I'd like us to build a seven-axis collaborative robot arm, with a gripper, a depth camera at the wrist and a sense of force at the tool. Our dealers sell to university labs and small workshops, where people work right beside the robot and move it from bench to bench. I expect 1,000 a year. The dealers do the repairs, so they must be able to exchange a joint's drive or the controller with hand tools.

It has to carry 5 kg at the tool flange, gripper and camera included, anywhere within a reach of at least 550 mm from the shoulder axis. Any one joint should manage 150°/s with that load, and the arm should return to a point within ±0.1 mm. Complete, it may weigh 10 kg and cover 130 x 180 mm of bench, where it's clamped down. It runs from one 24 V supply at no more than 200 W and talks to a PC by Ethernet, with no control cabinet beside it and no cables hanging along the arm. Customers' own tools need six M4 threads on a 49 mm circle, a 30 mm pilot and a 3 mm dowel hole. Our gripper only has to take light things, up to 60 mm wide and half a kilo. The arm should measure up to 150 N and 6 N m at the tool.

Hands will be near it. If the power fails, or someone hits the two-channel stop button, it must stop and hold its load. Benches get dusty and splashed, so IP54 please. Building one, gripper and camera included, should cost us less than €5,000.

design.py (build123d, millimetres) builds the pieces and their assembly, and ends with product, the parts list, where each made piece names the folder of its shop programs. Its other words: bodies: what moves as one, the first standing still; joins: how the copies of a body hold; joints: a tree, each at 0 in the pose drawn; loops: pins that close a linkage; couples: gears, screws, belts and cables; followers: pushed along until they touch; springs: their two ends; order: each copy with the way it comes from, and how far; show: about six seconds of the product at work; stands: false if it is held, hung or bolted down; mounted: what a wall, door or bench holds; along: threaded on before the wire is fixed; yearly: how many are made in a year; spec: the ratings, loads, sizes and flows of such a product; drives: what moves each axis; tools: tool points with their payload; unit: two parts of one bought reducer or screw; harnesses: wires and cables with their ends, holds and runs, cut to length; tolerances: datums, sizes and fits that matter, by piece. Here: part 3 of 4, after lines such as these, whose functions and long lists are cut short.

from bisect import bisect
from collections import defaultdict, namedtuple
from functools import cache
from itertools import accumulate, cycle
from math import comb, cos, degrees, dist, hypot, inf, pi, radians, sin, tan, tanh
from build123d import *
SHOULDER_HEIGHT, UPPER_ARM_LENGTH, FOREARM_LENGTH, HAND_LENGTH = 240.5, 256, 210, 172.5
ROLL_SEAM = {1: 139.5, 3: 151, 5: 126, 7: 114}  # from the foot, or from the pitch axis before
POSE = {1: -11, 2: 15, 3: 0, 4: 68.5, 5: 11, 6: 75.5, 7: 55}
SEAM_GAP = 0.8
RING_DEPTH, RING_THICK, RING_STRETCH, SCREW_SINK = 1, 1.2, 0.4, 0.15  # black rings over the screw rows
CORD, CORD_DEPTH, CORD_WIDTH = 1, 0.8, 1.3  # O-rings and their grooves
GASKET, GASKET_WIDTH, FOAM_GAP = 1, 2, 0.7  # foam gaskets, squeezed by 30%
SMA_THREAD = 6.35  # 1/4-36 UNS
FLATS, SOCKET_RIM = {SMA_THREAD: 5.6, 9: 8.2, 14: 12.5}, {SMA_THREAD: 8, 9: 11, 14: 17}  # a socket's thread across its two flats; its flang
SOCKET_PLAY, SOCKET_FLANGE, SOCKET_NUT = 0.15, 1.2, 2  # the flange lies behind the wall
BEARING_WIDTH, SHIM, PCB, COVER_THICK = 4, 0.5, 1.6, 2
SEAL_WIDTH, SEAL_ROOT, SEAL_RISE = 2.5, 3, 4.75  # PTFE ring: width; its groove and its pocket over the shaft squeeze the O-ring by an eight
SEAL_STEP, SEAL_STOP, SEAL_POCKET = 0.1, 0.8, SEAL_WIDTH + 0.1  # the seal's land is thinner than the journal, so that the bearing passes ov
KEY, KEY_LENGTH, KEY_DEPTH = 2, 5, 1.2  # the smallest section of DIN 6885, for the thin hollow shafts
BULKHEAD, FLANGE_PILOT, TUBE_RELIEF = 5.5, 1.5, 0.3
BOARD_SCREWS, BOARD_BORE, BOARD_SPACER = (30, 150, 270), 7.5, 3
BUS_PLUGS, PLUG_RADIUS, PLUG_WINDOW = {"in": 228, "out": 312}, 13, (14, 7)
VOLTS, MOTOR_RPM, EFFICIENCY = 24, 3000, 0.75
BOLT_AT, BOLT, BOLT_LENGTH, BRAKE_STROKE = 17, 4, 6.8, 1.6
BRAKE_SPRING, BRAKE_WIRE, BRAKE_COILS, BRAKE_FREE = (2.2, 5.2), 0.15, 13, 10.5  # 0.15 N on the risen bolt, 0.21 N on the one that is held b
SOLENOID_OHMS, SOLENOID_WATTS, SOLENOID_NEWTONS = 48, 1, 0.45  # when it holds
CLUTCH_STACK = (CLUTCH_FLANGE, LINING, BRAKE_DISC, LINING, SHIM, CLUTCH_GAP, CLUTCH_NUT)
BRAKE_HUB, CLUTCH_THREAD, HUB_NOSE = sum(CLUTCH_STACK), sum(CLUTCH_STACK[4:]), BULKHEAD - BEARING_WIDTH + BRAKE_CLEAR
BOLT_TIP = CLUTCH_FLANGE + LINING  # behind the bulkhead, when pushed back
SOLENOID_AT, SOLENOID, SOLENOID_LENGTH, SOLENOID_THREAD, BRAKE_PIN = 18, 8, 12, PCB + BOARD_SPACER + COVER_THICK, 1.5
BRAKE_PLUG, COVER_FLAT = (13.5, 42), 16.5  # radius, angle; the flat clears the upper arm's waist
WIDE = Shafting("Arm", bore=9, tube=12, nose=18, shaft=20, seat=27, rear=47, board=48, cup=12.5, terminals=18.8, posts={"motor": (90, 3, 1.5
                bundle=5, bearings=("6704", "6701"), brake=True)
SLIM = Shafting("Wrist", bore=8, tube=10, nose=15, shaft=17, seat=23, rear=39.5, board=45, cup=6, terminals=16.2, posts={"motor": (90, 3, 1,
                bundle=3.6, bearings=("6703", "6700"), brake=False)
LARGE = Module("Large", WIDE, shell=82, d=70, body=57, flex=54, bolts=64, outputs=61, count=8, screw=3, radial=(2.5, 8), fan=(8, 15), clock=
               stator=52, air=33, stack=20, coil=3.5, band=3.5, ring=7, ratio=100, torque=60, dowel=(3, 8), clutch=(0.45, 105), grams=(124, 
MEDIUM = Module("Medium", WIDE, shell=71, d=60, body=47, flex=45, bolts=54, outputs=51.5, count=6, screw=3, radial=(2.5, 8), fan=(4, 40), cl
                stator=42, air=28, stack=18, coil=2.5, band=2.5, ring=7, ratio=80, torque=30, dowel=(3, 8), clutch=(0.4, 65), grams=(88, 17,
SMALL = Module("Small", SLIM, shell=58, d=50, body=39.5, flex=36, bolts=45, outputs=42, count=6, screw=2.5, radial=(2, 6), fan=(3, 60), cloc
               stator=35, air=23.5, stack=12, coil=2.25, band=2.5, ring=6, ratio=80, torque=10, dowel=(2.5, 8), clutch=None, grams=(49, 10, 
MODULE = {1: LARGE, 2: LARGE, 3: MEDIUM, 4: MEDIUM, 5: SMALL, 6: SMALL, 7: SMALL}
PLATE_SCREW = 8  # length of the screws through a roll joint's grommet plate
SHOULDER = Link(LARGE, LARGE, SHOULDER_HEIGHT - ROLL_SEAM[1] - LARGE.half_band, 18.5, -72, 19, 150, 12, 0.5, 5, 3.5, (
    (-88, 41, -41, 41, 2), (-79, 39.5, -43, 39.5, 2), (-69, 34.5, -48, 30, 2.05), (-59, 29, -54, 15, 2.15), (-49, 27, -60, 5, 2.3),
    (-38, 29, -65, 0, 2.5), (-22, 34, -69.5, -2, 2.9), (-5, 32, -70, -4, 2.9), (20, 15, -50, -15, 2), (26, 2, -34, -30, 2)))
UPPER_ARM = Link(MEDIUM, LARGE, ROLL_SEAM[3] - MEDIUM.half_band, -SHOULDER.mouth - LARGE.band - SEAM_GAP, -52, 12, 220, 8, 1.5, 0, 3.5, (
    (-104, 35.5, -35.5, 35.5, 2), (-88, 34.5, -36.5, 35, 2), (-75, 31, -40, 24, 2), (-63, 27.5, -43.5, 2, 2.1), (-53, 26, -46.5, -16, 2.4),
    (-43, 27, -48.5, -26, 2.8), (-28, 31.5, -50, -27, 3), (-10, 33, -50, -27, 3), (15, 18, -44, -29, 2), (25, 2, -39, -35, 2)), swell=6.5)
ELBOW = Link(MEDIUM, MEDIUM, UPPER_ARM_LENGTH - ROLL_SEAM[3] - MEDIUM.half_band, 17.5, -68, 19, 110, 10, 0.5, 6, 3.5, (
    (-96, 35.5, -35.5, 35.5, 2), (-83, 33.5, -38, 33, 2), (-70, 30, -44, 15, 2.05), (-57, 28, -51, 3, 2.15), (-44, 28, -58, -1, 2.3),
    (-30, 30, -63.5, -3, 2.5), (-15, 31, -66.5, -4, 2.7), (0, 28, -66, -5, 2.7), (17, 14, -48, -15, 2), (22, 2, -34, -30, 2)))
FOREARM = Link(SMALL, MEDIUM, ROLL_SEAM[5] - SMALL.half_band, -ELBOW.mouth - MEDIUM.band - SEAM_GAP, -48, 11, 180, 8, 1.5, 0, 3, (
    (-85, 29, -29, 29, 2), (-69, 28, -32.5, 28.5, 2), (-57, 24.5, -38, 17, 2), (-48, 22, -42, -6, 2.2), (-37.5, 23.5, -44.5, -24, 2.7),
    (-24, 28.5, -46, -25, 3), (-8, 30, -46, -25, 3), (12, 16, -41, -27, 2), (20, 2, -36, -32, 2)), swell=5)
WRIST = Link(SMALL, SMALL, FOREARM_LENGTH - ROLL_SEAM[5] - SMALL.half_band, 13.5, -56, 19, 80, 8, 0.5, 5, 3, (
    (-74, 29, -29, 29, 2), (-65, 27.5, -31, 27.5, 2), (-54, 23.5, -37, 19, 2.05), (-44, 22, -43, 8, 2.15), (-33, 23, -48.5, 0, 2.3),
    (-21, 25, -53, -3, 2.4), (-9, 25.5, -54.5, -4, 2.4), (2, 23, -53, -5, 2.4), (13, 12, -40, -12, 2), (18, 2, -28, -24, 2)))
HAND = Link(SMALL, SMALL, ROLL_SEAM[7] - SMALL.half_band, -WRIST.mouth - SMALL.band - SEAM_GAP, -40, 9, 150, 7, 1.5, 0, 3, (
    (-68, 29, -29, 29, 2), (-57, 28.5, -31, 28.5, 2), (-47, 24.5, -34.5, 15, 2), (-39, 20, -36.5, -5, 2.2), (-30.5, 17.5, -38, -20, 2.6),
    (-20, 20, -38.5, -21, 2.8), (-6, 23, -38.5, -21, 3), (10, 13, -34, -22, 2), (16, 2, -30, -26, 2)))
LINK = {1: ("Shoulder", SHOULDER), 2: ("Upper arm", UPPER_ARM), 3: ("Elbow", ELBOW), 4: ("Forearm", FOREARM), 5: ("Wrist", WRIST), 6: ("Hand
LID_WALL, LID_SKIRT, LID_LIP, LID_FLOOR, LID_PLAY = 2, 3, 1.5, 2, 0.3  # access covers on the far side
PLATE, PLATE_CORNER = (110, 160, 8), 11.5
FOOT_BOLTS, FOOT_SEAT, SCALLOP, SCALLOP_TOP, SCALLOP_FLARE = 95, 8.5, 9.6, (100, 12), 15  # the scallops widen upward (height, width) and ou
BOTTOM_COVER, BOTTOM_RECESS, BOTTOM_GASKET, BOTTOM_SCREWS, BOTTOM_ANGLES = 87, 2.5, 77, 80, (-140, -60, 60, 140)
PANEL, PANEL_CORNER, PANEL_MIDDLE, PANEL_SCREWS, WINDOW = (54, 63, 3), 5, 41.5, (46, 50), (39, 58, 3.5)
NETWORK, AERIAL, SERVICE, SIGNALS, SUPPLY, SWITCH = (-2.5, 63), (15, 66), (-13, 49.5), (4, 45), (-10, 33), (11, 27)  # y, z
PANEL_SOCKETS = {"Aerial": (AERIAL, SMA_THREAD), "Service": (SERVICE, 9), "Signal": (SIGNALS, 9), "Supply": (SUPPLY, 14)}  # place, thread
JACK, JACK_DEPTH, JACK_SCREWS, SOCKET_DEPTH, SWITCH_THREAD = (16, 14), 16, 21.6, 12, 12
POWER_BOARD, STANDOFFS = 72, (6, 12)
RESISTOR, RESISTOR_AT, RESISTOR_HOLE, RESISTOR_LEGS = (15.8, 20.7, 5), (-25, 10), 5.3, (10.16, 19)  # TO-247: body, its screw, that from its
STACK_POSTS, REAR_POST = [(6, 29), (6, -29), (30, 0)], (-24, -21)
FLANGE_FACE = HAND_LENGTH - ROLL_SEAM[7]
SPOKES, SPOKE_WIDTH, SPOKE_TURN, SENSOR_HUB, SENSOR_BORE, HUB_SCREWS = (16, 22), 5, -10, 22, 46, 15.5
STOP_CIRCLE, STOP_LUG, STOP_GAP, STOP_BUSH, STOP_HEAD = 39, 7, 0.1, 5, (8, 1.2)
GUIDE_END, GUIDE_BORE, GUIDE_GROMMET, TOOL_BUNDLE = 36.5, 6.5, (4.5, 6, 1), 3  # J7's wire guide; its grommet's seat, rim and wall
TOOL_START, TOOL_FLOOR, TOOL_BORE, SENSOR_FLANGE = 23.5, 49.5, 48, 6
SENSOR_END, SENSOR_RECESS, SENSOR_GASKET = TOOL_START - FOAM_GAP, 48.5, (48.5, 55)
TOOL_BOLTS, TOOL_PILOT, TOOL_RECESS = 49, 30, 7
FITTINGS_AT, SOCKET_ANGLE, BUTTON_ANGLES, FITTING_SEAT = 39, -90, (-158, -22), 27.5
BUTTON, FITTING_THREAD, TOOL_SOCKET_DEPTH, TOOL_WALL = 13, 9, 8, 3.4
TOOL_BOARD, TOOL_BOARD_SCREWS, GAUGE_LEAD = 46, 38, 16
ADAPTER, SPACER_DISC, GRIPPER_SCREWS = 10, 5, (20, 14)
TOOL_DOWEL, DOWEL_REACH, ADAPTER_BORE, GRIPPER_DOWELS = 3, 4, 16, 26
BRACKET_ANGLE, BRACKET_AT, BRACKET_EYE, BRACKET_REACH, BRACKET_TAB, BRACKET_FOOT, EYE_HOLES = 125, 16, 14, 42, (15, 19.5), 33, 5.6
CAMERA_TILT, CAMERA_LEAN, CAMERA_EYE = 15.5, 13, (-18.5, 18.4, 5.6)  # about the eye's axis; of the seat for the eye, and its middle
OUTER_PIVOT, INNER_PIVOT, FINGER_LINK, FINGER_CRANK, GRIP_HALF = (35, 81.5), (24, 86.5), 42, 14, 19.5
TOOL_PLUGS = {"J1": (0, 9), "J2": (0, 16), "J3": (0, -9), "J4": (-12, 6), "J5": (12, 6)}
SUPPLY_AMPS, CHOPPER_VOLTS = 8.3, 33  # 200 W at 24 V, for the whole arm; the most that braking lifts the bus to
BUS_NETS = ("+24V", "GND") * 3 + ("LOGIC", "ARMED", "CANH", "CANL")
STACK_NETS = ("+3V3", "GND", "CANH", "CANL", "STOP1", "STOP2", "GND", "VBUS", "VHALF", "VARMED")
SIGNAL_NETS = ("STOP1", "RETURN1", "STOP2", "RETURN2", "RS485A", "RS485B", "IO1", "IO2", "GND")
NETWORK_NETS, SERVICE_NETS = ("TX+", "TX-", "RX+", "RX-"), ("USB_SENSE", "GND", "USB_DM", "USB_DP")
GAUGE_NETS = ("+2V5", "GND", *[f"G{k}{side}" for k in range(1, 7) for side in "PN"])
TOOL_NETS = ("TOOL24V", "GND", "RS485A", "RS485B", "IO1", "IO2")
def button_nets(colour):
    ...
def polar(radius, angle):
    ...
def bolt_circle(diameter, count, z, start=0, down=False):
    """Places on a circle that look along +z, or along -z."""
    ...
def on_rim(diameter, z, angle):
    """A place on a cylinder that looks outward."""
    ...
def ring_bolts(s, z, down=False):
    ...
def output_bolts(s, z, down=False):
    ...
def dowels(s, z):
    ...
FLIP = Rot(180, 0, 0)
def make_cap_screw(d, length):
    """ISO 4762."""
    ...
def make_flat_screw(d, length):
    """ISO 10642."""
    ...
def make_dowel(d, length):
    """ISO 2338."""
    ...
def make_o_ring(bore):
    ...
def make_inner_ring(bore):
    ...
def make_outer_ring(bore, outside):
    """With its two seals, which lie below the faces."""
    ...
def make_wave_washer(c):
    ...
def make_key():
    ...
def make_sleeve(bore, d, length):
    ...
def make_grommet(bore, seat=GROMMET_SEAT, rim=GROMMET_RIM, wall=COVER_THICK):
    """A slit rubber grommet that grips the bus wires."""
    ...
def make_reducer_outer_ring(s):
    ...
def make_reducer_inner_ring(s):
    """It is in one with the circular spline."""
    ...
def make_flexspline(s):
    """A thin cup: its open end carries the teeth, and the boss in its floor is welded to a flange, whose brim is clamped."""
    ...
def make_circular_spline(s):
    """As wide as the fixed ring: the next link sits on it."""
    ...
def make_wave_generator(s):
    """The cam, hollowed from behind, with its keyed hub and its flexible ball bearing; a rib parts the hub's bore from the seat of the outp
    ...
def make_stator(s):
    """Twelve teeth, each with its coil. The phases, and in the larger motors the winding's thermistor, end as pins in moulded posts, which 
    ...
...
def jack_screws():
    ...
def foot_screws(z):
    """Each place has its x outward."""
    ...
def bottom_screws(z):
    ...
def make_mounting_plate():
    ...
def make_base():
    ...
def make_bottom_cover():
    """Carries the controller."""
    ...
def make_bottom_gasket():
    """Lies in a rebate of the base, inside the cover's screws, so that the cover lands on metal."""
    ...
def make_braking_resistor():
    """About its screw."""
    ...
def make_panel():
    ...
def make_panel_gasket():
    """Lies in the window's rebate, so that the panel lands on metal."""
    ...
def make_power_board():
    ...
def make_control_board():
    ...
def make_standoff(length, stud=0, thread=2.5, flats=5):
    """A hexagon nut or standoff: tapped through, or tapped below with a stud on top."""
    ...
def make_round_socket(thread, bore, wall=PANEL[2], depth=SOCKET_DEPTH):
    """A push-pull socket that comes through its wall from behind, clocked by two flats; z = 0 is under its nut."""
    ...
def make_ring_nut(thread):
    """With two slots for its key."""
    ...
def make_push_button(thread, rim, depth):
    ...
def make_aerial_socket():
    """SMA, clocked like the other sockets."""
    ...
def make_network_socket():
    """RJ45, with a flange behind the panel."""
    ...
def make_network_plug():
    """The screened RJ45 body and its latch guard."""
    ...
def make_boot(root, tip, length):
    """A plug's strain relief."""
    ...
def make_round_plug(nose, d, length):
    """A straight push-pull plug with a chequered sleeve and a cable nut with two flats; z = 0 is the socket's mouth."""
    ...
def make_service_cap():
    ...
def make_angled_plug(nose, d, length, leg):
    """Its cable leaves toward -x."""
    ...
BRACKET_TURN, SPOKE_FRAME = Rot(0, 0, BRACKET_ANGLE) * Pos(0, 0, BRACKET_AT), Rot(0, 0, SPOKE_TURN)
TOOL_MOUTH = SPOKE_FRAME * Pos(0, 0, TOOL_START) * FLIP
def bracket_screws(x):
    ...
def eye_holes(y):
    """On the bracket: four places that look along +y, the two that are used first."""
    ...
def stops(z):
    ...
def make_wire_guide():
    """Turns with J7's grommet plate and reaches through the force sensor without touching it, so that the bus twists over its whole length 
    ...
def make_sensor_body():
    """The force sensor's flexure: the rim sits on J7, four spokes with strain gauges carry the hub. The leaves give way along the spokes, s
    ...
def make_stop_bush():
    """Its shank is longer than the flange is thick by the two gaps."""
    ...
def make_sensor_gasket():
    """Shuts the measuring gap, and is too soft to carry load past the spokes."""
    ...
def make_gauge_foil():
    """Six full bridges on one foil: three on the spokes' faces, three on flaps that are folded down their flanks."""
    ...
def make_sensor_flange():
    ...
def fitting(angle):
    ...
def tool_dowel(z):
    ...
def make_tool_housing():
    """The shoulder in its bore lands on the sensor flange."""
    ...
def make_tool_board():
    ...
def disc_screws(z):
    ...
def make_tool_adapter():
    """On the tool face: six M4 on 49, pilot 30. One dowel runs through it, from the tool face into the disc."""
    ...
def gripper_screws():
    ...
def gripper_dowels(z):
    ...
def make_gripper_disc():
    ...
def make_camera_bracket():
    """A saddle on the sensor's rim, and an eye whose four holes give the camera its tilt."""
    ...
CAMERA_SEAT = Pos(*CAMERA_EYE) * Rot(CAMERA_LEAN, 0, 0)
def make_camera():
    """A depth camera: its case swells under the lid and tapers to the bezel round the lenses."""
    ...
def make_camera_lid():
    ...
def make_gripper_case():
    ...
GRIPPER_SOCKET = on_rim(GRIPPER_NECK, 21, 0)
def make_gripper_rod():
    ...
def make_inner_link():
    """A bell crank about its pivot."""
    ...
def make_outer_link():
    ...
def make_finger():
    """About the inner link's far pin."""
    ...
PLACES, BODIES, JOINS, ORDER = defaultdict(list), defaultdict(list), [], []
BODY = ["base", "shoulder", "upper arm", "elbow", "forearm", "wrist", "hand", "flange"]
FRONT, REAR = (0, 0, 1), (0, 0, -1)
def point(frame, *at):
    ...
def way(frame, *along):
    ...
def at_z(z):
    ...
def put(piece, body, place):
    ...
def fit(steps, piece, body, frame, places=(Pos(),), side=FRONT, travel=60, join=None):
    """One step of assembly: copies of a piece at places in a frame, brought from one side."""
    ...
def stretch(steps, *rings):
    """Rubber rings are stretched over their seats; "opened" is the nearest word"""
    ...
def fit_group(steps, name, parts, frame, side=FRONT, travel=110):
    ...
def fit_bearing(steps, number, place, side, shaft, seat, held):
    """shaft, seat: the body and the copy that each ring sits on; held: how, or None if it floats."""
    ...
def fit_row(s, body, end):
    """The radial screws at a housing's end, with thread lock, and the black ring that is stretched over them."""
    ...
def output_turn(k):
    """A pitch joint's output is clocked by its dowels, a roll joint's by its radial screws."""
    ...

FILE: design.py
def fit_module(k, frame):
    """Builds joint k aside; gives its steps and the copies that others refer to."""
    s, c, out = MODULE[k], MODULE[k].core, frame * output_turn(k)
    fixed, moved, rotor = BODY[k - 1], BODY[k], f"J{k} rotor"
    steps, seal, spindle, tube, clutch, drive, lid, m = [], [], [], [], [], [], [], {}
    keys = [frame * on_rim(d - 2 * KEY_DEPTH, z, 0) for d, z in s.keys]
    m["shaft"] = fit(spindle, f"{s.name} motor shaft", rotor, frame)
    for place in keys:
        fit(spindle, "Key", rotor, place, travel=10, join=(m["shaft"], "press"))
    brake_key = [spindle.pop()["put"][0]] if c.brake else []
    # Each bearing is pressed by its tight ring before the spindle goes in; the outer rings then slide into their seats
    fit_bearing(spindle, c.bearings[0], frame * at_z(s.bearing), FRONT, (rotor, m["shaft"]), (fixed, None), ("press", None))
    m["rotor"] = fit(spindle, f"{s.name} rotor", rotor, frame, side=REAR, join=(m["shaft"], "glue"))
    fit(spindle, f"{s.name} rotor spacer", rotor, frame, [at_z(s.shield - SHIM)], REAR)
    fit(spindle, f"{s.name} shield", fixed, frame, [at_z(s.shield - SHIM)], REAR)
    fit_bearing(spindle, c.bearings[0], frame * at_z(s.rear_bearing), REAR, (rotor, m["shaft"]), (fixed, None), ("press", None))
    fit_bearing(spindle, c.bearings[1], frame * at_z(s.shaft_end), REAR, (moved, None), (rotor, m["shaft"]), (None, "press"))

    housing = fit(steps, f"{s.name} motor housing", fixed, frame)
    fit(seal, f"{c.name} shaft seal", fixed, frame, [at_z(s.seal + (SEAL_POCKET - SEAL_WIDTH) / 2)])
    stretch(seal, put(f"O ring {c.shaft + SEAL_ROOT}", fixed, frame * at_z(s.seal + SEAL_POCKET / 2)))
    fit_group(steps, f"J{k} seal", seal, frame, REAR, 50)
    fit(steps, f"{c.name} seal retainer", fixed, frame, [at_z(s.seal - SHIM)], REAR)
    fit(steps, f"{c.name} wave washer", fixed, frame, [at_z(s.bearing + BEARING_WIDTH)], REAR)
    m["stator"] = fit(steps, f"{s.name} stator", fixed, frame, side=REAR, join=(housing, "glue"))
    fit_group(steps, f"J{k} spindle", spindle, frame, REAR, 75)
    m["rear"] = fit(steps, f"{s.name} rear housing", fixed, frame, side=REAR, travel=40)
    for place in rear_screws(s, s.body - 2 * SCREW_SINK):
        fit(steps, "Flat screw M2x5", fixed, frame * place, travel=15)

    fit(steps, f"O ring {s.pilot}", fixed, frame, [at_z(s.front + CORD_DEPTH / 2)])
    parts = {"reducer outer ring": (fixed, frame), "flexspline": (fixed, frame), "reducer inner ring": (moved, out), "circular spline": (moved, out), "wave generator": (rotor, frame)}
    m |= {part: put(f"{s.name} {part}", *where) for part, where in parts.items()}
    steps.append({"put": [m[part] for part in parts], "from": way(frame, *FRONT), "travel": 40})
    JOINS.append([m["wave generator"], m["shaft"], "glue"])
    fit(steps, f"Cap screw M{s.screw}x{s.screw_length}", fixed, frame, ring_bolts(s, s.front - s.flange, down=True), REAR, 70)
    fit(steps, f"O ring {s.flex}", moved, frame, [at_z(s.spline - CORD_DEPTH / 2)])
    output = fit(tube, f"{s.name} output shaft", moved, out)
    fit_bearing(tube, c.bearings[1], frame * at_z(s.wave_front - BEARING_WIDTH), REAR, (moved, output), (rotor, m["wave generator"]), ("press", "glue"))
    tube[-1]["travel"] = 90
    fit_group(steps, f"J{k} output", tube, frame, FRONT, 90)
    fit(steps, "Flat screw M2x8", moved, out, bolt_circle(s.outputs, 2, s.output_face, 90), travel=15)
    fit(steps, "Dowel {}x{}".format(*s.dowel), moved, out, dowels(s, s.spline - s.dowel_reach), travel=15, join=(output, "press"))

    if c.brake:
        bolt = frame * Pos(BOLT_AT, 0, s.end - BOLT_TIP)
        m["spring"] = fit(steps, "Brake spring", fixed, bolt, [at_z(BOLT_TIP + BULKHEAD - BRAKE_SPRING[1])], REAR, 30)
        m["bolt"] = fit(steps, "Brake bolt", f"J{k} brake bolt", bolt, side=REAR, travel=30)
        steps.append({"put": brake_key, "path": [way(frame, KEY_DEPTH + 0.1, 0, 0), way(frame, 0, 0, -30)]})
        hub, levels = frame * at_z(s.rear_bearing - HUB_NOSE) * FLIP, list(accumulate(CLUTCH_STACK))
        centre = fit(clutch, "Brake hub", rotor, hub, join=(m["shaft"], "glue"))
        for piece, level in (("Clutch lining", 0), ("Clutch bush", 1), ("Brake wheel", 1), ("Clutch lining", 2), ("Clutch washer", 3), (f"{s.name} disc spring", 4)):
            fit(clutch, piece, rotor, hub, [at_z(levels[level])], travel=15)
        fit(clutch, "Brake nut", rotor, hub, [at_z(levels[5])], travel=15, join=(centre, "glue"))  # set to the slip torque, with thread lock
        fit_group(steps, f"J{k} clutch", clutch, frame, REAR, 30)
    fit(steps, f"{c.name} motor magnet", rotor, frame, [at_z(s.magnets)], REAR, join=(m["shaft"], "glue"))
    fit(steps, f"{c.name} output magnet", moved, frame, [at_z(s.magnets)], REAR, join=(output, "glue"))
    if c.brake:
        fit(steps, "Heat pad", fixed, frame, [at_z(s.board) * Rot(0, 0, t.angle - c.posts["motor"].angle) for t in c.posts.values()], REAR, 20, (m["rear"], "glue"))
    m["board"] = fit(drive, f"{c.name} drive board", fixed, frame, [at_z(s.board) * Rot(0, 180, 0)], REAR)
    for use, t in c.posts.items():
        fit(drive, f"{c.name} {use} socket", fixed, frame, [at_z(s.board) * t.place], travel=15, join=(m["board"], "solder"))
    fit_group(steps, f"J{k} drive", drive, frame, REAR, 30)
    fit(steps, "Sleeve", fixed, frame, board_screws(c, s.board - PCB), REAR, 20)
    m["cover"] = fit(lid, f"{c.name} module cover", fixed, frame, [at_z(s.cover - COVER_THICK)])
    m["grommet"] = fit(lid, f"{c.name if k < 7 else 'Tool'} grommet", fixed, frame, [at_z(s.cover - COVER_THICK)], REAR, 10)
    if c.brake:
        nose = frame * Pos(SOLENOID_AT, 0, s.board)
        m |= {"solenoid": put("Brake solenoid", fixed, nose), "pin": put("Brake pin", f"J{k} brake pin", nose)}
        lid.append({"put": [m["solenoid"], m["pin"]], "from": way(frame, *REAR), "travel": 25})
        JOINS.append([m["solenoid"], m["cover"], "glue"])  # thread lock
    fit_group(steps, f"J{k} cover", lid, frame, REAR, 30)
    fit(steps, "Cap screw M2x10", fixed, frame, board_screws(c, s.cover - COVER_THICK), REAR, 20)
    fit(steps, f"{s.name} stop band", fixed, frame, join=(m["reducer outer ring"], "glue"))
    if k % 2:
        fit(steps, f"{s.name} stop band", moved, out, [at_z(SEAM_GAP) * FLIP], join=(m["circular spline"], "glue"))
    return steps, m


FRAME, JOINT, PART, BLACK_RINGS = {0: at_z(PLATE[2])}, {}, {}, []
for k, rise in zip((1, 3, 5, 7), (SHOULDER_HEIGHT, UPPER_ARM_LENGTH, FOREARM_LENGTH, ROLL_SEAM[7])):
    JOINT[k] = FRAME[k - 1] * at_z(ROLL_SEAM[k] - SEAM_GAP / 2) * Rot(0, 0, 180)
    FRAME[k] = FRAME[k - 1] * at_z(rise) * Rot(0, 0, POSE[k])
    if k < 7:
        JOINT[k + 1] = FRAME[k] * mouth_plane(LINK[k][1]).location * at_z(MODULE[k + 1].band) * Rot(0, 0, 180)
        FRAME[k + 1] = FRAME[k] * Rot(0, POSE[k + 1], 0)

# The base, its panel and its controller
FOOT, WALL = FRAME[0], FRAME[0] * PANEL_PLANE.location
POWER_LEVEL = BOTTOM_RECESS + STANDOFFS[0]
CONTROL_LEVEL = POWER_LEVEL + PCB + STANDOFFS[1]
panel, stack = [], []
fit(ORDER, "Base", "base", FOOT)
fit(stack, "Bottom cover", "base", FOOT)  # every screw through it has a sealing patch under its head
fit(stack, "Short standoff", "base", FOOT, [Pos(*at, BOTTOM_RECESS) for at in (*STACK_POSTS, REAR_POST)])
fit(stack, "Flat screw M2.5x5", "base", FOOT, [Pos(*at) * FLIP for at in (*STACK_POSTS, REAR_POST)], REAR)
for piece, z in (("Braking resistor", 0), ("Spring washer", RESISTOR[2]), ("Nut M3", RESISTOR[2] + 0.6)):  # on heat paste
    fit(stack, piece, "base", FOOT, [Pos(*RESISTOR_AT, BOTTOM_RECESS + z)])
fit(stack, "Flat screw M3x12", "base", FOOT, [Pos(*RESISTOR_AT) * FLIP], REAR)
fit(stack, "Power board", "base", FOOT, [at_z(POWER_LEVEL)], join=("Braking resistor-1", "solder"))
fit(stack, "Long standoff", "base", FOOT, [Pos(*at, POWER_LEVEL + PCB) for at in STACK_POSTS])
fit(stack, "Nut M2.5", "base", FOOT, [Pos(*REAR_POST, POWER_LEVEL + PCB)])
fit(stack, "Control board", "base", FOOT, [at_z(CONTROL_LEVEL)])
fit(stack, "Cap screw M2.5x5", "base", FOOT, [Pos(*at, CONTROL_LEVEL + PCB) for at in STACK_POSTS])
fit(panel, "Panel", "base", WALL)  # its round sockets and its button are bedded in sealant, like those of the tool end
fit(panel, "Network socket", "base", WALL, [on_panel(NETWORK)], REAR)
fit(panel, "Flat screw M2x6", "base", WALL, jack_screws())
for name, (spot, thread) in PANEL_SOCKETS.items():
    socket = fit(panel, f"{name} socket", "base", WALL, [on_panel(spot)], REAR)
    fit(panel, "Aerial nut" if thread == SMA_THREAD else f"Ring nut M{thread}", "base", WALL, [on_panel(spot)], join=(socket, "glue"))  # thread lock
fit(panel, "Power button", "base", WALL, [on_panel(SWITCH)], join=("Panel-1", "glue"))  # thread lock
fit(ORDER, "Panel gasket", "base", WALL, [Pos(0, PANEL_MIDDLE, -FOAM_GAP)], travel=20)
fit(ORDER, "Bottom gasket", "base", FOOT, [at_z(BOTTOM_RECESS + FOAM_GAP - GASKET)], REAR, 20, ("Base-1", "glue"))
fit_group(ORDER, "panel", panel, WALL, travel=40)
fit(ORDER, "Flat screw M2.5x8", "base", WALL, panel_screws(PANEL[2]), travel=20)

# Outward, one module and one housing at a time
for k, s in MODULE.items():
    steps, PART[k] = fit_module(k, JOINT[k])
    out, web = JOINT[k] * output_turn(k), s.output_face + (COVER_THICK if k % 2 else s.web)
    fit_group(ORDER, f"J{k} module", steps, JOINT[k])
    fit_row(s, BODY[k - 1], JOINT[k] * at_z(-s.band))
    if k == 7:
        guide = []
        seat = fit(guide, "Small grommet plate", "flange", out, [at_z(s.output_face)])
        fit(guide, "Wire guide", "flange", out, side=REAR, join=(seat, "glue"))
        fit_group(ORDER, "J7 guide", guide, out, travel=60)
    elif k % 2:
        fit(ORDER, f"{s.name} grommet plate", BODY[k], out, [at_z(s.output_face)])
    else:
        fit(ORDER, f"{LINK[k][0]} housing", BODY[k], FRAME[k], [FLIP], (0, 1, 0), 25)
    fit(ORDER, f"Cap screw M{s.screw}x{PLATE_SCREW if k % 2 else s.screw_length}", BODY[k], out, output_bolts(s, web), travel=35)
    piece, top, wall = (f"{s.core.name} grommet", web, COVER_THICK) if k < 7 else ("Guide grommet", GUIDE_END, GUIDE_GROMMET[2])
    PART[k] |= {"front grommet": fit(ORDER, piece, BODY[k], out, [at_z(top - wall)], travel=30), "grip": top - wall / 2}
    if k in (1, 3, 5):
        fit(ORDER, f"{LINK[k][0]} housing", BODY[k], FRAME[k], travel=40)
        fit_row(s, BODY[k], FRAME[k] * foot_plane(LINK[k][1]).location)
for k in (2, 4, 6):
    (name, link), cover = LINK[k], []
    web = JOINT[k] * Rot(0, 0, POSE[k]) * at_z(link.head.web_top)
    fit(cover, f"{name} cover", BODY[k], web)
    stretch(cover, cord := put(f"O ring {link.head.well - 2:g}", BODY[k], web * at_z(lid_edge(link) - LID_LIP - CORD / 2)))
    JOINS.append([cord, f"{name} cover-1", "press"])
    fit_group(ORDER, f"J{k} access", cover, web, travel=30)
    fit(ORDER, "Cap screw M2.5x5", BODY[k], web, bolt_circle(2 * link.head.lid_screws, 2, LID_FLOOR), travel=30)

# The tool end
TOOL, TOOL_LEVEL = FRAME[7], TOOL_FLOOR - BOARD_SPACER
sensor, cup, adapter, pinned, hand = [], [], [], [], []
# The force sensor is a unit: gauged, cured and calibrated on the bench, where its stops are tried too
fit(sensor, "Sensor body", "flange", TOOL)
fit(sensor, "Dowel 3x10", "flange", TOOL, bolt_circle(HUB_SCREWS, 2, TOOL_START + SENSOR_FLANGE - 10, 90), join=("Sensor body-1", "press"))
fit(sensor, "Gauge foil", "flange", TOOL, [SPOKE_FRAME * at_z(SPOKES[1])], join=("Sensor body-1", "glue"))
fit(sensor, "Sensor gasket", "flange", TOOL, [at_z(SENSOR_END)], join=("Sensor body-1", "glue"))
fit(sensor, "Sensor flange", "flange", TOOL)
fit(sensor, "Cap screw M3x12", "flange", TOOL, bolt_circle(HUB_SCREWS, 4, TOOL_START + SENSOR_FLANGE, 45))
fit(sensor, "Stop bush", "flange", TOOL, stops(TOOL_START - STOP_GAP))
fit(sensor, "Cap screw M3x12", "flange", TOOL, stops(TOOL_START + SENSOR_FLANGE + STOP_GAP + STOP_HEAD[1]))
fit_group(ORDER, "force sensor", sensor, TOOL, travel=45)
fit_row(SMALL, "flange", TOOL * at_z(SMALL.half_band) * FLIP)
fit(cup, "Tool housing", "flange", TOOL)
fit(cup, "Sleeve", "flange", TOOL, bolt_circle(TOOL_BOARD_SCREWS, 2, TOOL_FLOOR, down=True), REAR)
fit(cup, "Tool board", "flange", TOOL, [at_z(TOOL_LEVEL) * Rot(0, 180, 0)], REAR)
fit(cup, "Cap screw M2x8", "flange", TOOL, bolt_circle(TOOL_BOARD_SCREWS, 2, TOOL_LEVEL - PCB, down=True), REAR)
PORT = TOOL * fitting(SOCKET_ANGLE)
cup.append({"put": [put("Tool socket", "flange", PORT)], "path": [way(PORT, 0, 0, -TOOL_WALL - SOCKET_NUT - 0.7), way(TOOL, 0, 0, -30)]})
fit(cup, "Tool ring nut", "flange", PORT, travel=20, join=("Tool socket-1", "glue"))  # thread lock
for piece, angle in zip(("Green button", "Blue button"), BUTTON_ANGLES):
    fit(cup, piece, "flange", TOOL * fitting(angle), travel=20, join=("Tool housing-1", "glue"))  # thread lock
fit_group(ORDER, "tool end", cup, TOOL, travel=40)
fit_row(SMALL, "flange", TOOL * TOOL_MOUTH)
stretch(ORDER, *BLACK_RINGS)

# The controller goes in last and comes out first: it is plugged outside, under the foot
fit_group(ORDER, "controller", stack, FOOT, REAR, 50)
fit(ORDER, "Flat screw M2.5x6", "base", FOOT, bottom_screws(0), REAR, 15)

# Plate, plugs, camera and gripper
fit(ORDER, "Mounting plate", "base", Pos(), side=REAR)
for place in [FOOT * at for at in foot_screws(FOOT_SEAT)]:
    ORDER.append({"put": [put("Cap screw M5x16", "base", place)], "path": [way(place, 0, 0, 25), way(place, 80, 0, 0)]})
PLUGS = {"Network": (NETWORK, 0, 13.5, 22), "Signal": (SIGNALS, 2, 14, 18), "Supply": (SUPPLY, 2, 33, 20)}  # place, mouth, body, boot
for name, (spot, mouth, body, boot) in PLUGS.items():
    place = WALL * on_panel(spot, PANEL[2] + mouth)
    fit(ORDER, f"{name} plug", "base", place, join=(f"{name} socket-1", "press"))  # the plugs latch inside their sockets
    ORDER[-1]["put"].append(put(f"{name} boot", "base", place * at_z(body)))
fit(ORDER, "Service cap", "base", WALL * on_panel(SERVICE, PANEL[2] + 2), join=("Service socket-1", "press"))
CAMERA_AT = TOOL * BRACKET_TURN * Pos(BRACKET_REACH, -BRACKET_TAB[1], 0) * Rot(0, -CAMERA_TILT, 0) * CAMERA_SEAT.inverse()
fit(ORDER, "Camera bracket", "flange", TOOL * BRACKET_TURN, side=(1, 0, 0))
fit(ORDER, "Cap screw M3x8", "flange", TOOL * BRACKET_TURN, [at * Pos(-2, 0) for at in bracket_screws(BRACKET_FOOT)], (1, 0, 0))
fit(ORDER, "Camera", "flange", CAMERA_AT, side=(0, -1, 0))
ORDER[-1]["put"].append(put("Camera lid", "flange", CAMERA_AT))
fit(ORDER, "Cap screw M2.5x8", "flange", TOOL * BRACKET_TURN, eye_holes(-BRACKET_TAB[0])[:2], (0, 1, 0), 40)
DISC = TOOL * at_z(FLANGE_FACE + ADAPTER)
GRIPPER = DISC * at_z(SPACER_DISC)
JAWS = {"left": GRIPPER, "right": GRIPPER * Rot(0, 0, 180)}
fit(adapter, "Tool adapter", "flange", TOOL * at_z(FLANGE_FACE))
fit(adapter, "Dowel 3x18", "flange", TOOL, [tool_dowel(FLANGE_FACE - DOWEL_REACH)], join=("Tool adapter-1", "press"))
fit_group(ORDER, "adapter", adapter, TOOL, travel=30)
fit(ORDER, "Cap screw M4x10", "flange", DISC, bolt_circle(TOOL_BOLTS, 6, -4.4, 30))
fit(hand, "Gripper case", "flange", GRIPPER)
hand[-1]["put"].append(put("Gripper rod", "gripper rod", GRIPPER))
for side, jaw in JAWS.items():
    for piece, (x, z), rise in (("inner link", INNER_PIVOT, 0), ("outer link", OUTER_PIVOT, 0), ("finger", INNER_PIVOT, FINGER_LINK)):
        hand[-1]["put"].append(put(f"Gripper {piece}", f"{side} {piece}", jaw * Pos(x, 0, z + rise)))
fit(pinned, "Gripper disc", "flange", DISC)
fit(pinned, "Dowel 3x8", "flange", GRIPPER, gripper_dowels(-DOWEL_REACH), join=("Gripper disc-1", "press"))
fit_group(hand, "pinned disc", pinned, TOOL, REAR, 30)
fit(hand, "Flat screw M3x10", "flange", DISC, gripper_screws(), REAR)
fit_group(ORDER, "gripper", hand, TOOL, travel=30)
fit(ORDER, "Flat screw M3x10", "flange", DISC, disc_screws(SPACER_DISC), travel=20)
LEAD_PLUGS = {"Tool": (TOOL * fitting(SOCKET_ANGLE) * at_z(2), "Tool socket-1", 29, 16, 22), "Gripper": (GRIPPER * GRIPPER_SOCKET, "Gripper case-1", 30, 6, 3)}  # place, socket, body, leg, boot
for name, (place, socket, body, leg, boot) in LEAD_PLUGS.items():
    fit(ORDER, f"{name} plug", "flange", place, travel=15, join=(socket, "press"))  # it latches
    ORDER[-1]["put"].append(put(f"{name} boot", "flange", place * Pos(-leg, 0, body - 7) * Rot(0, -90, 0)))


# ---- Wiring
# Rails, all from the supply socket (24 V, 8.3 A), through the power board's 10 A fuse and an ideal diode, which blocks a reversed supply and what the motors give back:
#   +24V, 8.3 A, for the motors' bridges and the tool's converter, through two stop switches in series; over 33 V the braking resistor takes up to 230 W from it.
#   ARMED, 24 V, fused at 1 A, through two stop switches of its own: it feeds the brake solenoids and enables each bridge. No motor can feed it in a stop.
#   LOGIC, 24 V, fused at 1 A, through the power button: the controller (3.3 V, 2 A), the drives and the tool board make their supplies from it. It stays on in a stop.
# Stop: the two channels of the stop button come in at the signal socket, and go by "Signals" and "Stack" to the switches. Either cuts +24V and ARMED: without
#   software every bridge is shut off, the bolts of J1 to J4 rise, and J5 to J7 short their phases through current limiters. Before it starts the controller tries
#   each channel alone, and each of these soft brakes by how fast it stops its motor.
# Joints: "Bus 1" to "Bus 8" chain the rails and a twisted CAN FD pair from drive to drive, through the hollow shafts. Each drive board plugs onto
#   its stator's terminal pins, and has both encoders as chips on its underside, and on J1 to J4 the switch for the brake ("J1 brake").
#   At rated torque a phase carries 8.5, 5.3 or 1.8 A; the controller holds the whole arm to 200 W. J5 to J7 pass +24V on through a 6 A fuse.
#   Each drive reads a thermistor at its bridges, and J1 to J4 one in the winding; it lowers its current from 75 C on the board or 110 C in the winding.
#   The brakes are freed one after another, each with 0.5 A for 50 ms, and held with 0.144 A, twice the spring's force. J7 stores its count of turns, and checks it against its absolute angle at each start.
# Tool: the tool board reads the force sensor ("Gauges") and the buttons, and feeds the gripper by "Tool port" and "Gripper lead" from a fused
#   step-down converter, which it can switch off and which holds TOOL24V at 24 V while braking lifts the bus.
#   The camera's USB-C socket takes its own lead from a computer, which is left off

HARNESSES = []
TOOL_AMPS, SIDE_AMPS, BRAKE_AMPS = 0.5, 0.6, round((SOLENOID_WATTS / SOLENOID_OHMS) ** 0.5, 3)  # the gripper; LOGIC, and ARMED with four brakes held; one of these
BUS_AMPS = [min(SUPPLY_AMPS, TOOL_AMPS + sum(s.torque * radians(s.speed) / EFFICIENCY / VOLTS for j, s in MODULE.items() if j > k)) for k in range(8)]  # all joints beyond at their rating
BUS_WIRES = ["AWG22 flex"] * 5 + ["AWG26 flex"] * 2 + ["AWG28 PTFE flex"]  # the thin last ones bear J7's whole turn each way between its grommets
# Out of joint k: to its grommet, through it, and on. The last stretch reaches out of the next housing, where that module is plugged in: by over 50 out of the long tubes
BUS_LENGTHS = {1: (25, 96, 112), 2: (25, 96, 208), 3: (25, 89, 115), 4: (25, 89, 183), 5: (25, 70, 92), 6: (25, 70, 169), 7: (25, 93, 54)}
BUS_SLACK = {2: ((-4, 43, 28), (-15, 38, 39), (0, 35, 46), (15, 31, 51), (6, 22, 57), (-14, 22, 58), (-17, 29, 62), (-2, 33, 64), (16, 26, 64), (19, 13, 66), (13, 6, 68)),  # a free coil in the neck
             4: ((-2, 40, 24), (-14, 35, 33), (0, 33, 39), (12, 29, 43), (4, 19, 49), (-12, 19, 50), (-13, 27, 52), (0, 31, 54), (14, 22, 55), (16, 8, 57), (10, 2, 58)),
             6: ((-2, 33, 20), (-11, 29, 28), (0, 28, 32), (11, 24, 35), (4, 15, 40), (-11, 13, 41), (-14, 20, 44), (-2, 27, 44), (13, 20, 44), (18, 6, 46), (10, -1, 48), (6, 5, 47))}
COLOURS = ("red", "black", "white", "green", "yellow", "blue", "grey", "orange", "violet", "brown")
EITHER_WAY = "the bus goes through either way round"


def on_board(board, ref, **more):
    return {"board": board, "ref": ref, **more}


def leads(copy, frame, *at, by="lead", out=REAR, **more):
    return {"on": copy, "by": by, "at": point(frame, *at), "out": way(frame, *out), "row": way(frame, 1, 0, 0), **more}


def harness(name, after, first, run, last, holds=None, cover=None, **conductors):
    via = ["a", *run, "b"]
    HARNESSES.append({"name": name, **({"after": after} if after else {}), "ends": {"a": first, "b": last}, "holds": holds or {}, "runs": [{"via": via, "cover": cover} if cover else via], **conductors})


def wires(nets, size, amps):
    return [[net, f"a.{k}", f"b.{k}", f"{size} {colour}", amps] for k, (net, colour) in enumerate(zip(nets, cycle(COLOURS)), 1)]


def bus(k):
    """Out of joint k, in five twisted pairs: three for the motors, LOGIC with ARMED, and CAN."""
    power, fine = [net.replace("+24V", "+24V_OUT>+24V") if k > 4 else net for net in BUS_NETS[:6]], "AWG28" + BUS_WIRES[k][5:]
    return wires(power, BUS_WIRES[k], round(BUS_AMPS[k] / 3, 2)) + wires(BUS_NETS, fine, SIDE_AMPS)[6:8] + wires(BUS_NETS, fine, 0.05)[8:]


# In the base: each lead lets the controller come 60 mm out of the foot, and lies in a loop when it is in
for name, socket, spot, depth, board, ref, nets, size, amps, pitch, length, via in (
        ("Supply", "Supply socket-1", SUPPLY, SOCKET_DEPTH, "Power board-1", "J1", ("VIN", "GND"), "AWG18 silicone", SUPPLY_AMPS, 4, 90, [(-24.5, -10, 30), (-22, -8, 19), (-16, 0, 15), (-7, 3, 19), (-6, 3, 32), (-9, -3, 40), (-11, -10, 35)]),
        ("Power button", "Power button-1", SWITCH, SOCKET_DEPTH, "Power board-1", "J3", ("BUTTON", "LOGIC"), "AWG28", 0.7, 3, 88, [(-25, 11, 28), (-17, 9, 36), (-6, 10, 35), (-4, 15, 27), (-11, 18, 24), (-19, 17, 30), (-18, 12, 28)]),
        ("Signals", "Signal socket-1", SIGNALS, SOCKET_DEPTH, "Control board-1", "J3", SIGNAL_NETS, "AWG30 PTFE", 0.1, 0.7, 105, [(-15, 5, 44), (5, 1, 42), (18, 0, 36), (22, 8, 33), (16, 14, 35), (8, 10, 39)]),
        ("Service", "Service socket-1", SERVICE, SOCKET_DEPTH, "Control board-1", "J5", SERVICE_NETS, "AWG30 PTFE", 0.05, 1.2, 120, [(-24, -17, 50), (-10, -32, 48), (10, -33, 44), (26, -20, 38), (33, -4, 37), (29, 7, 37)]),
        ("Network", "Network socket-1", (NETWORK[0], NETWORK[1] - JACK[1] / 3), JACK_DEPTH, "Control board-1", "J2", NETWORK_NETS, "AWG28", 0.05, 1.2, 120, [(-24, -7, 53), (-16, -14, 49), (0, -22, 50), (14, -22, 42), (19, -13, 36), (12, -7, 40), (7, -4, 38)])):
    harness(name, "@panel", leads(socket, WALL * on_panel(spot), 0, 0, -depth, by="solder", pitch=pitch), [length, *[point(FOOT, *at) for at in via]], on_board(board, ref),
            cover="twisted" if name in ("Service", "Network") else None, wires=wires(nets, size, amps))
harness("Aerial", "@panel", leads("Aerial socket-1", WALL * on_panel(AERIAL), 0, 0, -7), [130, *[point(FOOT, *at) for at in ((-28, 17, 62), (-15, 26, 57), (2, 34, 54), (10, 28, 49), (0, 22, 48), (-14, 21, 42), (-8, 21, 31), (0, 20, 27))]],
        on_board("Control board-1", "J4", exit=way(FOOT, -1, 0, 0)), cables=[{"kind": "coax", "d": 1.13, "from": "a", "to": "b"}])
harness("Stack", "Control board-1", on_board("Power board-1", "J4"), [45, point(FOOT, -6, -24, 33), point(FOOT, 1, -21, 40)], on_board("Control board-1", "J1"), wires=wires(STACK_NETS, "AWG28", 0.8)[:2] + wires(STACK_NETS, "AWG28", 0.05)[2:])

# Through the arm
harness("Bus 1", "@J1 module", on_board("Power board-1", "J2"), [140, *[point(FOOT, *at) for at in ((-9, 28, 32), (12, 28, 38), (29, 14, 43), (28, -10, 45), (15, -14, 47), (9, -4, 47), (9, 8, 52))]],
        on_board(PART[1]["board"], "J1", after="@J1 cover", keyed=EITHER_WAY), cover="twisted", wires=bus(0))
for k, s in MODULE.items():
    c, m, frame = s.core, PART[k], JOINT[k]
    if c.brake:
        tail = frame * Pos(SOLENOID_AT, 0, s.board - SOLENOID_LENGTH + 1.5) * Rot(0, 0, 70)
        harness(f"J{k} brake", f"@J{k} cover", leads(m["solenoid"], tail, 0, SOLENOID / 2, 0, out=(0, 1, 0), pitch=1), [20, point(frame, 8, 4, s.board - 13), point(frame, *polar(*BRAKE_PLUG), s.board - 13)], on_board(m["board"], "J4"),
                cover="sleeve", wires=wires(("ARMED", "BRAKE"), "AWG30 PTFE", BRAKE_AMPS))
    holds = {end: {"by": by, "at": point(frame, 0, 0, z), "along": way(frame, *FRONT)} for end, by, z in (("rear", m["grommet"], s.cover - COVER_THICK / 2), ("front", m["front grommet"], m["grip"]))}
    if k == 7:
        onward = [point(TOOL, *at) for at in ((4, -1, 42), (11, -3, 40), (15, -1, 34), (11, 7, 31.6), (5, 12, 31.4))]
    elif k % 2:
        ahead = MODULE[k + 1]
        onward = [point(FRAME[k], 0, (y0 + y1) / 2, z) for z, _, y0, y1, _ in LINK[k][1].neck[2:4]] + [point(JOINT[k + 1], -7, -ahead.core.rear / 2 - 7, ahead.cover - 2), point(JOINT[k + 1], -8.5, -16, ahead.board - 16)]
    else:
        onward = [point(FRAME[k], *at) for at in BUS_SLACK[k]]
    run = [BUS_LENGTHS[k][0], point(frame, *polar(PLUG_RADIUS / 2, BUS_PLUGS["out"]), s.board - 16), "rear", BUS_LENGTHS[k][1], point(frame, 0, 0, s.front), "front", BUS_LENGTHS[k][2], *onward]
    harness(f"Bus {k + 1}", m["front grommet"], on_board(m["board"], "J2", after=f"@J{k} cover", keyed=EITHER_WAY), run,
            on_board(PART[k + 1]["board"] if k < 7 else "Tool board-1", "J1", fitted_in_place=True, keyed=EITHER_WAY), holds, "twisted", wires=bus(k))
    if k in (*BUS_SLACK, 7):  # braid over the twisted pairs where they lie against a cast neck or screw heads
        cut = run.index("front")
        HARNESSES[-1]["runs"] = [{"via": ["a", *run[:cut + 1]], "cover": "twisted"}, {"via": [*run[cut:], "b"], "cover": "braid"}]

# In the tool end
harness("Gauges", "Sensor flange-1", leads("Gauge foil-1", TOOL * SPOKE_FRAME, 0, GAUGE_LEAD, SPOKES[1] + 0.3, out=FRONT, pitch=0.35), [60, *[point(TOOL, *at) for at in ((2.5, 16, 29), (-3, 20, 33), (-11, 17, 36.5), (-18, 11, 38), (-14, 16, 42), (-8, 20, 39), (-3, 17, 35))]], on_board("Tool board-1", "J2", fitted_in_place=True),
        cover="sleeve", wires=wires(GAUGE_NETS, "AWG32 PTFE", 0.01))

for name, copy, angle, depth, ref, nets, size, amps, length in (("Tool port", "Tool socket-1", SOCKET_ANGLE, 8, "J3", TOOL_NETS, "AWG28 flex", 0.5, 22),
                                                                ("Green button", "Green button-1", BUTTON_ANGLES[0], 7, "J4", button_nets("GREEN"), "AWG30 PTFE", 0.01, 22),
                                                                ("Blue button", "Blue button-1", BUTTON_ANGLES[1], 7, "J5", button_nets("BLUE"), "AWG30 PTFE", 0.01, 22)):
    x, y, _ = (Vector(polar(FITTING_SEAT - depth - 3, angle)) + Vector(TOOL_PLUGS[ref]) * 2) / 3
    harness(name, "Blue button-1", leads(copy, TOOL * fitting(angle) * Rot(0, 0, 90), 0, 0, -depth, by="solder", pitch=1), [length, point(TOOL, x, y, FITTINGS_AT - 5)],
            on_board("Tool board-1", ref, keyed="each lead reaches only its own socket"), wires=wires(nets, size, amps))

# Outside: the leads at the base go on to a computer, the stop button and the power supply
for name, by, cable, length, via in (
        ("Network", "RJ45", {"kind": "turquoise Cat6 slim cable", "colour": "turquoise", "d": 2.4}, 70, [(-89, -3, 57), (-89.5, -5, 35), (-82, -8, 3)]),
        ("Signal", "push-pull 9", {"kind": "9x0.14 control cable", "d": 5.5}, 64, [(-95, 2, 39), (-113, -2, 26), (-129, -6, 12)]),
        ("Supply", "push-pull 2", {"kind": "2x1.5 power cable", "d": 7.5, "amps": SUPPLY_AMPS}, 36, [(-117, -10, 31), (-135, -10, 25)])):
    spot, mouth, body, boot = PLUGS[name]
    harness(f"{name} lead", None, leads(f"{name} socket-1", WALL * on_panel(spot), 0, 0, mouth + body + boot, by=by, out=FRONT, drawn=f"{name} boot-1", amps=25 if name == "Supply" else 1), [length, *[point(FOOT, *at) for at in via[:-1]]],
            {"by": "open", "at": point(FOOT, *via[-1]), "out": way(FOOT, *(Vector(via[-2]) - Vector(via[-1])).normalized())}, cables=[{"from": "a", "to": "b", **cable}])
TOOL_END, GRIPPER_END = [leads(socket, place, -leg - boot, 0, body - 7, by="push-pull 6", out=(-1, 0, 0), row=way(place, 0, 1, 0), drawn=f"{name} boot-1") for name, (place, socket, body, leg, boot) in LEAD_PLUGS.items()]
harness("Gripper lead", None, TOOL_END, [92, point(TOOL, 4, -46, 92), point(TOOL, 19, -28, 107), point(TOOL, 35, -8, 113)], GRIPPER_END,
        cables=[{"kind": "4x0.14 cable", "d": 2.8, "from": "a", "to": "b", "cores": [[net, str(k), str(k), colour, 0.5] for k, (net, colour) in enumerate(zip(TOOL_NETS[:4], COLOURS), 1)]}])


def copies(piece, shape):
    return [place * shape for place in PLACES[piece]]


if __name__ == "__main__":
    assembly = Compound(children=[
        *copies("Mounting plate", make_mounting_plate()),  # Mounting plate
        *copies("Base", make_base()),  # Base
        *copies("Shoulder housing", make_head_housing(SHOULDER)),  # Shoulder housing
        *copies("Elbow housing", make_head_housing(ELBOW)),  # Elbow housing
        *copies("Wrist housing", make_head_housing(WRIST)),  # Wrist housing
        *copies("Upper arm housing", make_waist_housing(UPPER_ARM)),  # Upper arm housing
        *copies("Upper arm cover", make_access_cover(UPPER_ARM)),  # Upper arm cover
        *copies("Forearm housing", make_waist_housing(FOREARM)),  # Forearm housing
        *copies("Forearm cover", make_access_cover(FOREARM)),  # Forearm cover
        *copies("Hand housing", make_waist_housing(HAND)),  # Hand housing
        *copies("Hand cover", make_access_cover(HAND)),  # Hand cover
        *copies("Large motor housing", make_motor_housing(LARGE)),  # Large motor housing
        *copies("Large rear housing", make_rear_housing(LARGE)),  # Large rear housing
        *copies("Large motor shaft", make_motor_shaft(LARGE)),  # Large motor shaft
        *copies("Large output shaft", make_output_shaft(LARGE)),  # Large output shaft
        *copies("Large rotor spacer", make_rotor_spacer(LARGE)),  # Large rotor spacer
        *copies("Large shield", make_shield(LARGE)),  # Large shield
        *copies("Large stop band", make_stop_band(LARGE)),  # Large stop band
        *copies("Large grommet plate", make_grommet_plate(LARGE)),  # Large grommet plate
        *copies("Large black ring", make_black_ring(LARGE)),  # Large black ring
        *copies("Large stator", make_stator(LARGE)),  # Large stator
        *copies("Large rotor", make_rotor(LARGE)),  # Large rotor
        *copies("Large reducer outer ring", make_reducer_outer_ring(LARGE)),  # Large reducer outer ring
        *copies("Large reducer inner ring", make_reducer_inner_ring(LARGE)),  # Large reducer inner ring
        *copies("Large flexspline", make_flexspline(LARGE)),  # Large flexspline
        *copies("Large circular spline", make_circular_spline(LARGE)),  # Large circular spline
        *copies("Large wave generator", make_wave_generator(LARGE)),  # Large wave generator
        *copies("Medium motor housing", make_motor_housing(MEDIUM)),  # Medium motor housing
        *copies("Medium rear housing", make_rear_housing(MEDIUM)),  # Medium rear housing
        *copies("Medium motor shaft", make_motor_shaft(MEDIUM)),  # Medium motor shaft
        *copies("Medium output shaft", make_output_shaft(MEDIUM)),  # Medium output shaft
        *copies("Medium rotor spacer", make_rotor_spacer(MEDIUM)),  # Medium rotor spacer
        *copies("Medium shield", make_shield(MEDIUM)),  # Medium shield
        *copies("Medium stop band", make_stop_band(MEDIUM)),  # Medium stop band
        *copies("Medium grommet plate", make_grommet_plate(MEDIUM)),  # Medium grommet plate
        *copies("Medium black ring", make_black_ring(MEDIUM)),  # Medium black ring
        *copies("Medium stator", make_stator(MEDIUM)),  # Medium stator
        *copies("Medium rotor", make_rotor(MEDIUM)),  # Medium rotor
        *copies("Medium reducer outer ring", make_reducer_outer_ring(MEDIUM)),  # Medium reducer outer ring
        *copies("Medium reducer inner ring", make_reducer_inner_ring(MEDIUM)),  # Medium reducer inner ring
        *copies("Medium flexspline", make_flexspline(MEDIUM)),  # Medium flexspline
        *copies("Medium circular spline", make_circular_spline(MEDIUM)),  # Medium circular spline
        *copies("Medium wave generator", make_wave_generator(MEDIUM)),  # Medium wave generator
        *copies("Small motor housing", make_motor_housing(SMALL)),  # Small motor housing
        *copies("Small rear housing", make_rear_housing(SMALL)),  # Small rear housing
        *copies("Small motor shaft", make_motor_shaft(SMALL)),  # Small motor shaft
        *copies("Small output shaft", make_output_shaft(SMALL)),  # Small output shaft
        *copies("Small rotor spacer", make_rotor_spacer(SMALL)),  # Small rotor spacer
        *copies("Small shield", make_shield(SMALL)),  # Small shield
        *copies("Small stop band", make_stop_band(SMALL)),  # Small stop band
        *copies("Small grommet plate", make_grommet_plate(SMALL)),  # Small grommet plate
        *copies("Small black ring", make_black_ring(SMALL)),  # Small black ring
        *copies("Small stator", make_stator(SMALL)),  # Small stator
        *copies("Small rotor", make_rotor(SMALL)),  # Small rotor
        *copies("Small reducer outer ring", make_reducer_outer_ring(SMALL)),  # Small reducer outer ring
        *copies("Small reducer inner ring", make_reducer_inner_ring(SMALL)),  # Small reducer inner ring
        *copies("Small flexspline", make_flexspline(SMALL)),  # Small flexspline
        *copies("Small circular spline", make_circular_spline(SMALL)),  # Small circular spline
        *copies("Small wave generator", make_wave_generator(SMALL)),  # Small wave generator
        *copies("Arm shaft seal", make_shaft_seal(WIDE)),  # Arm shaft seal
        *copies("Arm seal retainer", make_seal_retainer(WIDE)),  # Arm seal retainer
        *copies("Arm drive board", make_drive_board(WIDE)),  # Arm drive board
        *copies("Arm module cover", make_module_cover(WIDE)),  # Arm module cover
        *copies("Arm motor magnet", make_motor_magnet(WIDE)),  # Arm motor magnet
        *copies("Arm output magnet", make_output_magnet(WIDE)),  # Arm output magnet
        *copies("Arm motor socket", make_post_socket(WIDE.posts["motor"])),  # Arm motor socket
        *copies("Arm thermistor socket", make_post_socket(WIDE.posts["thermistor"])),  # Arm thermistor socket
        *copies("Arm wave washer", make_wave_washer(WIDE)),  # Arm wave washer
        *copies("Heat pad", make_heat_pad()),  # Heat pad
        *copies("Arm grommet", make_grommet(WIDE.bundle)),  # Arm grommet
        *copies("Wrist shaft seal", make_shaft_seal(SLIM)),  # Wrist shaft seal
        *copies("Wrist seal retainer", make_seal_retainer(SLIM)),  # Wrist seal retainer
        *copies("Wrist drive board", make_drive_board(SLIM)),  # Wrist drive board
        *copies("Wrist module cover", make_module_cover(SLIM)),  # Wrist module cover
        *copies("Wrist motor magnet", make_motor_magnet(SLIM)),  # Wrist motor magnet
        *copies("Wrist output magnet", make_output_magnet(SLIM)),  # Wrist output magnet
        *copies("Wrist motor socket", make_post_socket(SLIM.posts["motor"])),  # Wrist motor socket
        *copies("Wrist wave washer", make_wave_washer(SLIM)),  # Wrist wave washer
        *copies("Wrist grommet", make_grommet(SLIM.bundle)),  # Wrist grommet
        *copies("Tool grommet", make_grommet(TOOL_BUNDLE)),  # Tool grommet
        *copies("Guide grommet", make_grommet(TOOL_BUNDLE, *GUIDE_GROMMET)),  # Guide grommet
        *copies("Wire guide", make_wire_guide()),  # Wire guide
        *copies("Bearing 6704 inner ring", make_inner_ring(WIDE.shaft)),  # Bearing 6704 inner ring
        *copies("Bearing 6704 outer ring", make_outer_ring(WIDE.shaft, WIDE.seat)),  # Bearing 6704 outer ring
        *copies("Bearing 6701 inner ring", make_inner_ring(WIDE.tube)),  # Bearing 6701 inner ring
        *copies("Bearing 6701 outer ring", make_outer_ring(WIDE.tube, WIDE.nose)),  # Bearing 6701 outer ring
        *copies("Bearing 6703 inner ring", make_inner_ring(SLIM.shaft)),  # Bearing 6703 inner ring
        *copies("Bearing 6703 outer ring", make_outer_ring(SLIM.shaft, SLIM.seat)),  # Bearing 6703 outer ring
        *copies("Bearing 6700 inner ring", make_inner_ring(SLIM.tube)),  # Bearing 6700 inner ring
        *copies("Bearing 6700 outer ring", make_outer_ring(SLIM.tube, SLIM.nose)),  # Bearing 6700 outer ring
        *copies("Brake solenoid", make_solenoid()),  # Brake solenoid
        *copies("Large disc spring", make_disc_spring(LARGE)),  # Large disc spring
        *copies("Medium disc spring", make_disc_spring(MEDIUM)),  # Medium disc spring
        *copies("Brake hub", make_brake_hub()),  # Brake hub
        *copies("Brake wheel", make_brake_wheel()),  # Brake wheel
        *copies("Brake nut", make_brake_nut()),  # Brake nut
        *copies("Brake bolt", make_brake_bolt()),  # Brake bolt
        *copies("Clutch lining", make_clutch_lining()),  # Clutch lining
        *copies("Clutch bush", make_clutch_bush()),  # Clutch bush
        *copies("Clutch washer", make_clutch_washer()),  # Clutch washer
        *copies("Panel gasket", make_panel_gasket()),  # Panel gasket
        *copies("Bottom gasket", make_bottom_gasket()),  # Bottom gasket
        *copies("Sensor gasket", make_sensor_gasket()),  # Sensor gasket
        *copies("Brake pin", make_brake_pin()),  # Brake pin
        *copies("Brake spring", make_brake_spring()),  # Brake spring
        *copies("Key", make_key()),  # Key
        *copies("Bottom cover", make_bottom_cover()),  # Bottom cover
        *copies("Panel", make_panel()),  # Panel
        *copies("Power board", make_power_board()),  # Power board
        *copies("Braking resistor", make_braking_resistor()),  # Braking resistor
        *copies("Control board", make_control_board()),  # Control board
        *copies("Network socket", make_network_socket()),  # Network socket
        *copies("Aerial socket", make_aerial_socket()),  # Aerial socket
        *copies("Network plug", make_network_plug()),  # Network plug
        *copies("Sensor body", make_sensor_body()),  # Sensor body
        *copies("Gauge foil", make_gauge_foil()),  # Gauge foil
        *copies("Stop bush", make_stop_bush()),  # Stop bush
        *copies("Sensor flange", make_sensor_flange()),  # Sensor flange
        *copies("Tool housing", make_tool_housing()),  # Tool housing
        *copies("Tool board", make_tool_board()),  # Tool board
        *copies("Tool adapter", make_tool_adapter()),  # Tool adapter
        *copies("Gripper disc", make_gripper_disc()),  # Gripper disc
        *copies("Camera bracket", make_camera_bracket()),  # Camera bracket
        *copies("Camera", make_camera()),  # Camera
        *copies("Camera lid", make_camera_lid()),  # Camera lid
        *copies("Gripper case", make_gripper_case()),  # Gripper case
        *copies("Gripper rod", make_gripper_rod()),  # Gripper rod
        *copies("Gripper inner link", make_inner_link()),  # Gripper inner link
        *copies("Gripper outer link", make_outer_link()),  # Gripper outer link
        *copies("Gripper finger", make_finger()),  # Gripper finger
        *copies("Service socket", make_round_socket(FITTING_THREAD, 6)),  # Service socket
        *copies("Service cap", make_service_cap()),  # Service cap
        *copies("Signal socket", make_round_socket(FITTING_THREAD, 6)),  # Signal socket
        *copies("Supply socket", make_round_socket(14, 11)),  # Supply socket
        *copies("Tool socket", make_round_socket(FITTING_THREAD, 6, TOOL_WALL, TOOL_SOCKET_DEPTH)),  # Tool socket
        *copies("Ring nut M9", make_ring_nut(9)),  # Ring nut M9
        *copies("Tool ring nut", make_ring_nut(FITTING_THREAD)),  # Tool ring nut
        *copies("Ring nut M14", make_ring_nut(14)),  # Ring nut M14
        *copies("Aerial nut", make_standoff(SOCKET_NUT, thread=SMA_THREAD, flats=SOCKET_RIM[SMA_THREAD])),  # Aerial nut
        *copies("Power button", make_push_button(SWITCH_THREAD, 14, SOCKET_DEPTH)),  # Power button
        *copies("Green button", make_push_button(FITTING_THREAD, BUTTON, 7)),  # Green button
        *copies("Blue button", make_push_button(FITTING_THREAD, BUTTON, 7)),  # Blue button
        *copies("Network boot", make_boot(7, 5, PLUGS["Network"][3])),  # Network boot
        *copies("Signal plug", make_round_plug(6, 9, PLUGS["Signal"][2])),  # Signal plug
        *copies("Signal boot", make_boot(8.5, 7, PLUGS["Signal"][3])),  # Signal boot
        *copies("Supply plug", make_round_plug(11, 14, PLUGS["Supply"][2])),  # Supply plug
        *copies("Supply boot", make_boot(11.5, 9, PLUGS["Supply"][3])),  # Supply boot
        *copies("Tool plug", make_angled_plug(6, 8.5, *LEAD_PLUGS["Tool"][2:4])),  # Tool plug
        *copies("Tool boot", make_boot(7, 5, LEAD_PLUGS["Tool"][4])),  # Tool boot
        *copies("Gripper plug", make_angled_plug(6, 7.5, *LEAD_PLUGS["Gripper"][2:4])),  # Gripper plug
        *copies("Gripper boot", make_boot(6, 4.5, LEAD_PLUGS["Gripper"][4])),  # Gripper boot
        *copies("Short standoff", make_standoff(STANDOFFS[0], 6)),  # Short standoff
        *copies("Long standoff", make_standoff(STANDOFFS[1])),  # Long standoff
        *copies("Nut M2.5", make_standoff(2)),  # Nut M2.5
        *copies("Nut M3", make_standoff(2.4, thread=3, flats=5.5)),  # Nut M3
        *copies("Sleeve", make_sleeve(2.2, 4, BOARD_SPACER)),  # Sleeve
        *copies("Spring washer", make_sleeve(3.2, 7, 0.6)),  # Spring washer
        *copies("Cap screw M2.5x10", make_cap_screw(2.5, 10)),  # Cap screw M2.5x10
        *copies("Cap screw M2.5x5", make_cap_screw(2.5, 5)),  # Cap screw M2.5x5
        *copies("Cap screw M2.5x8", make_cap_screw(2.5, 8)),  # Cap screw M2.5x8
        *copies("Cap screw M2x10", make_cap_screw(2, 10)),  # Cap screw M2x10
        *copies("Cap screw M2x8", make_cap_screw(2, 8)),  # Cap screw M2x8
        *copies("Cap screw M3x8", make_cap_screw(3, 8)),  # Cap screw M3x8
        *copies("Cap screw M3x12", make_cap_screw(3, 12)),  # Cap screw M3x12
        *copies("Cap screw M4x10", make_cap_screw(4, 10)),  # Cap screw M4x10
        *copies("Cap screw M5x16", make_cap_screw(5, 16)),  # Cap screw M5x16
        *copies("Dowel 2.5x8", make_dowel(2.5, 8)),  # Dowel 2.5x8
        *copies("Dowel 3x10", make_dowel(3, 10)),  # Dowel 3x10
        *copies("Dowel 3x18", make_dowel(3, 18)),  # Dowel 3x18
        *copies("Dowel 3x8", make_dowel(3, 8)),  # Dowel 3x8
        *copies("Flat screw M2.5x5", make_flat_screw(2.5, 5)),  # Flat screw M2.5x5
        *copies("Flat screw M2.5x6", make_flat_screw(2.5, 6)),  # Flat screw M2.5x6
        *copies("Flat screw M2.5x8", make_flat_screw(2.5, 8)),  # Flat screw M2.5x8
        *copies("Flat screw M2x5", make_flat_screw(2, 5)),  # Flat screw M2x5
        *copies("Flat screw M2x6", make_flat_screw(2, 6)),  # Flat screw M2x6
        *copies("Flat screw M2x8", make_flat_screw(2, 8)),  # Flat screw M2x8
        *copies("Flat screw M3x10", make_flat_screw(3, 10)),  # Flat screw M3x10
        *copies("Flat screw M3x12", make_flat_screw(3, 12)),  # Flat screw M3x12
        *copies("O ring 20", make_o_ring(20)),  # O ring 20
        *copies("O ring 23", make_o_ring(23)),  # O ring 23
        *copies("O ring 36", make_o_ring(36)),  # O ring 36
        *copies("O ring 44", make_o_ring(44)),  # O ring 44
        *copies("O ring 45", make_o_ring(45)),  # O ring 45
        *copies("O ring 45.5", make_o_ring(45.5)),  # O ring 45.5
        *copies("O ring 54", make_o_ring(54)),  # O ring 54
        *copies("O ring 56", make_o_ring(56)),  # O ring 56
        *copies("O ring 65.5", make_o_ring(65.5)),  # O ring 65.5
    ])


# ---- The list of pieces ----

WHITE, BRIGHT, BLACK = "#e6e3dc paint", "anodised aluminium", "#1c1c20 paint"
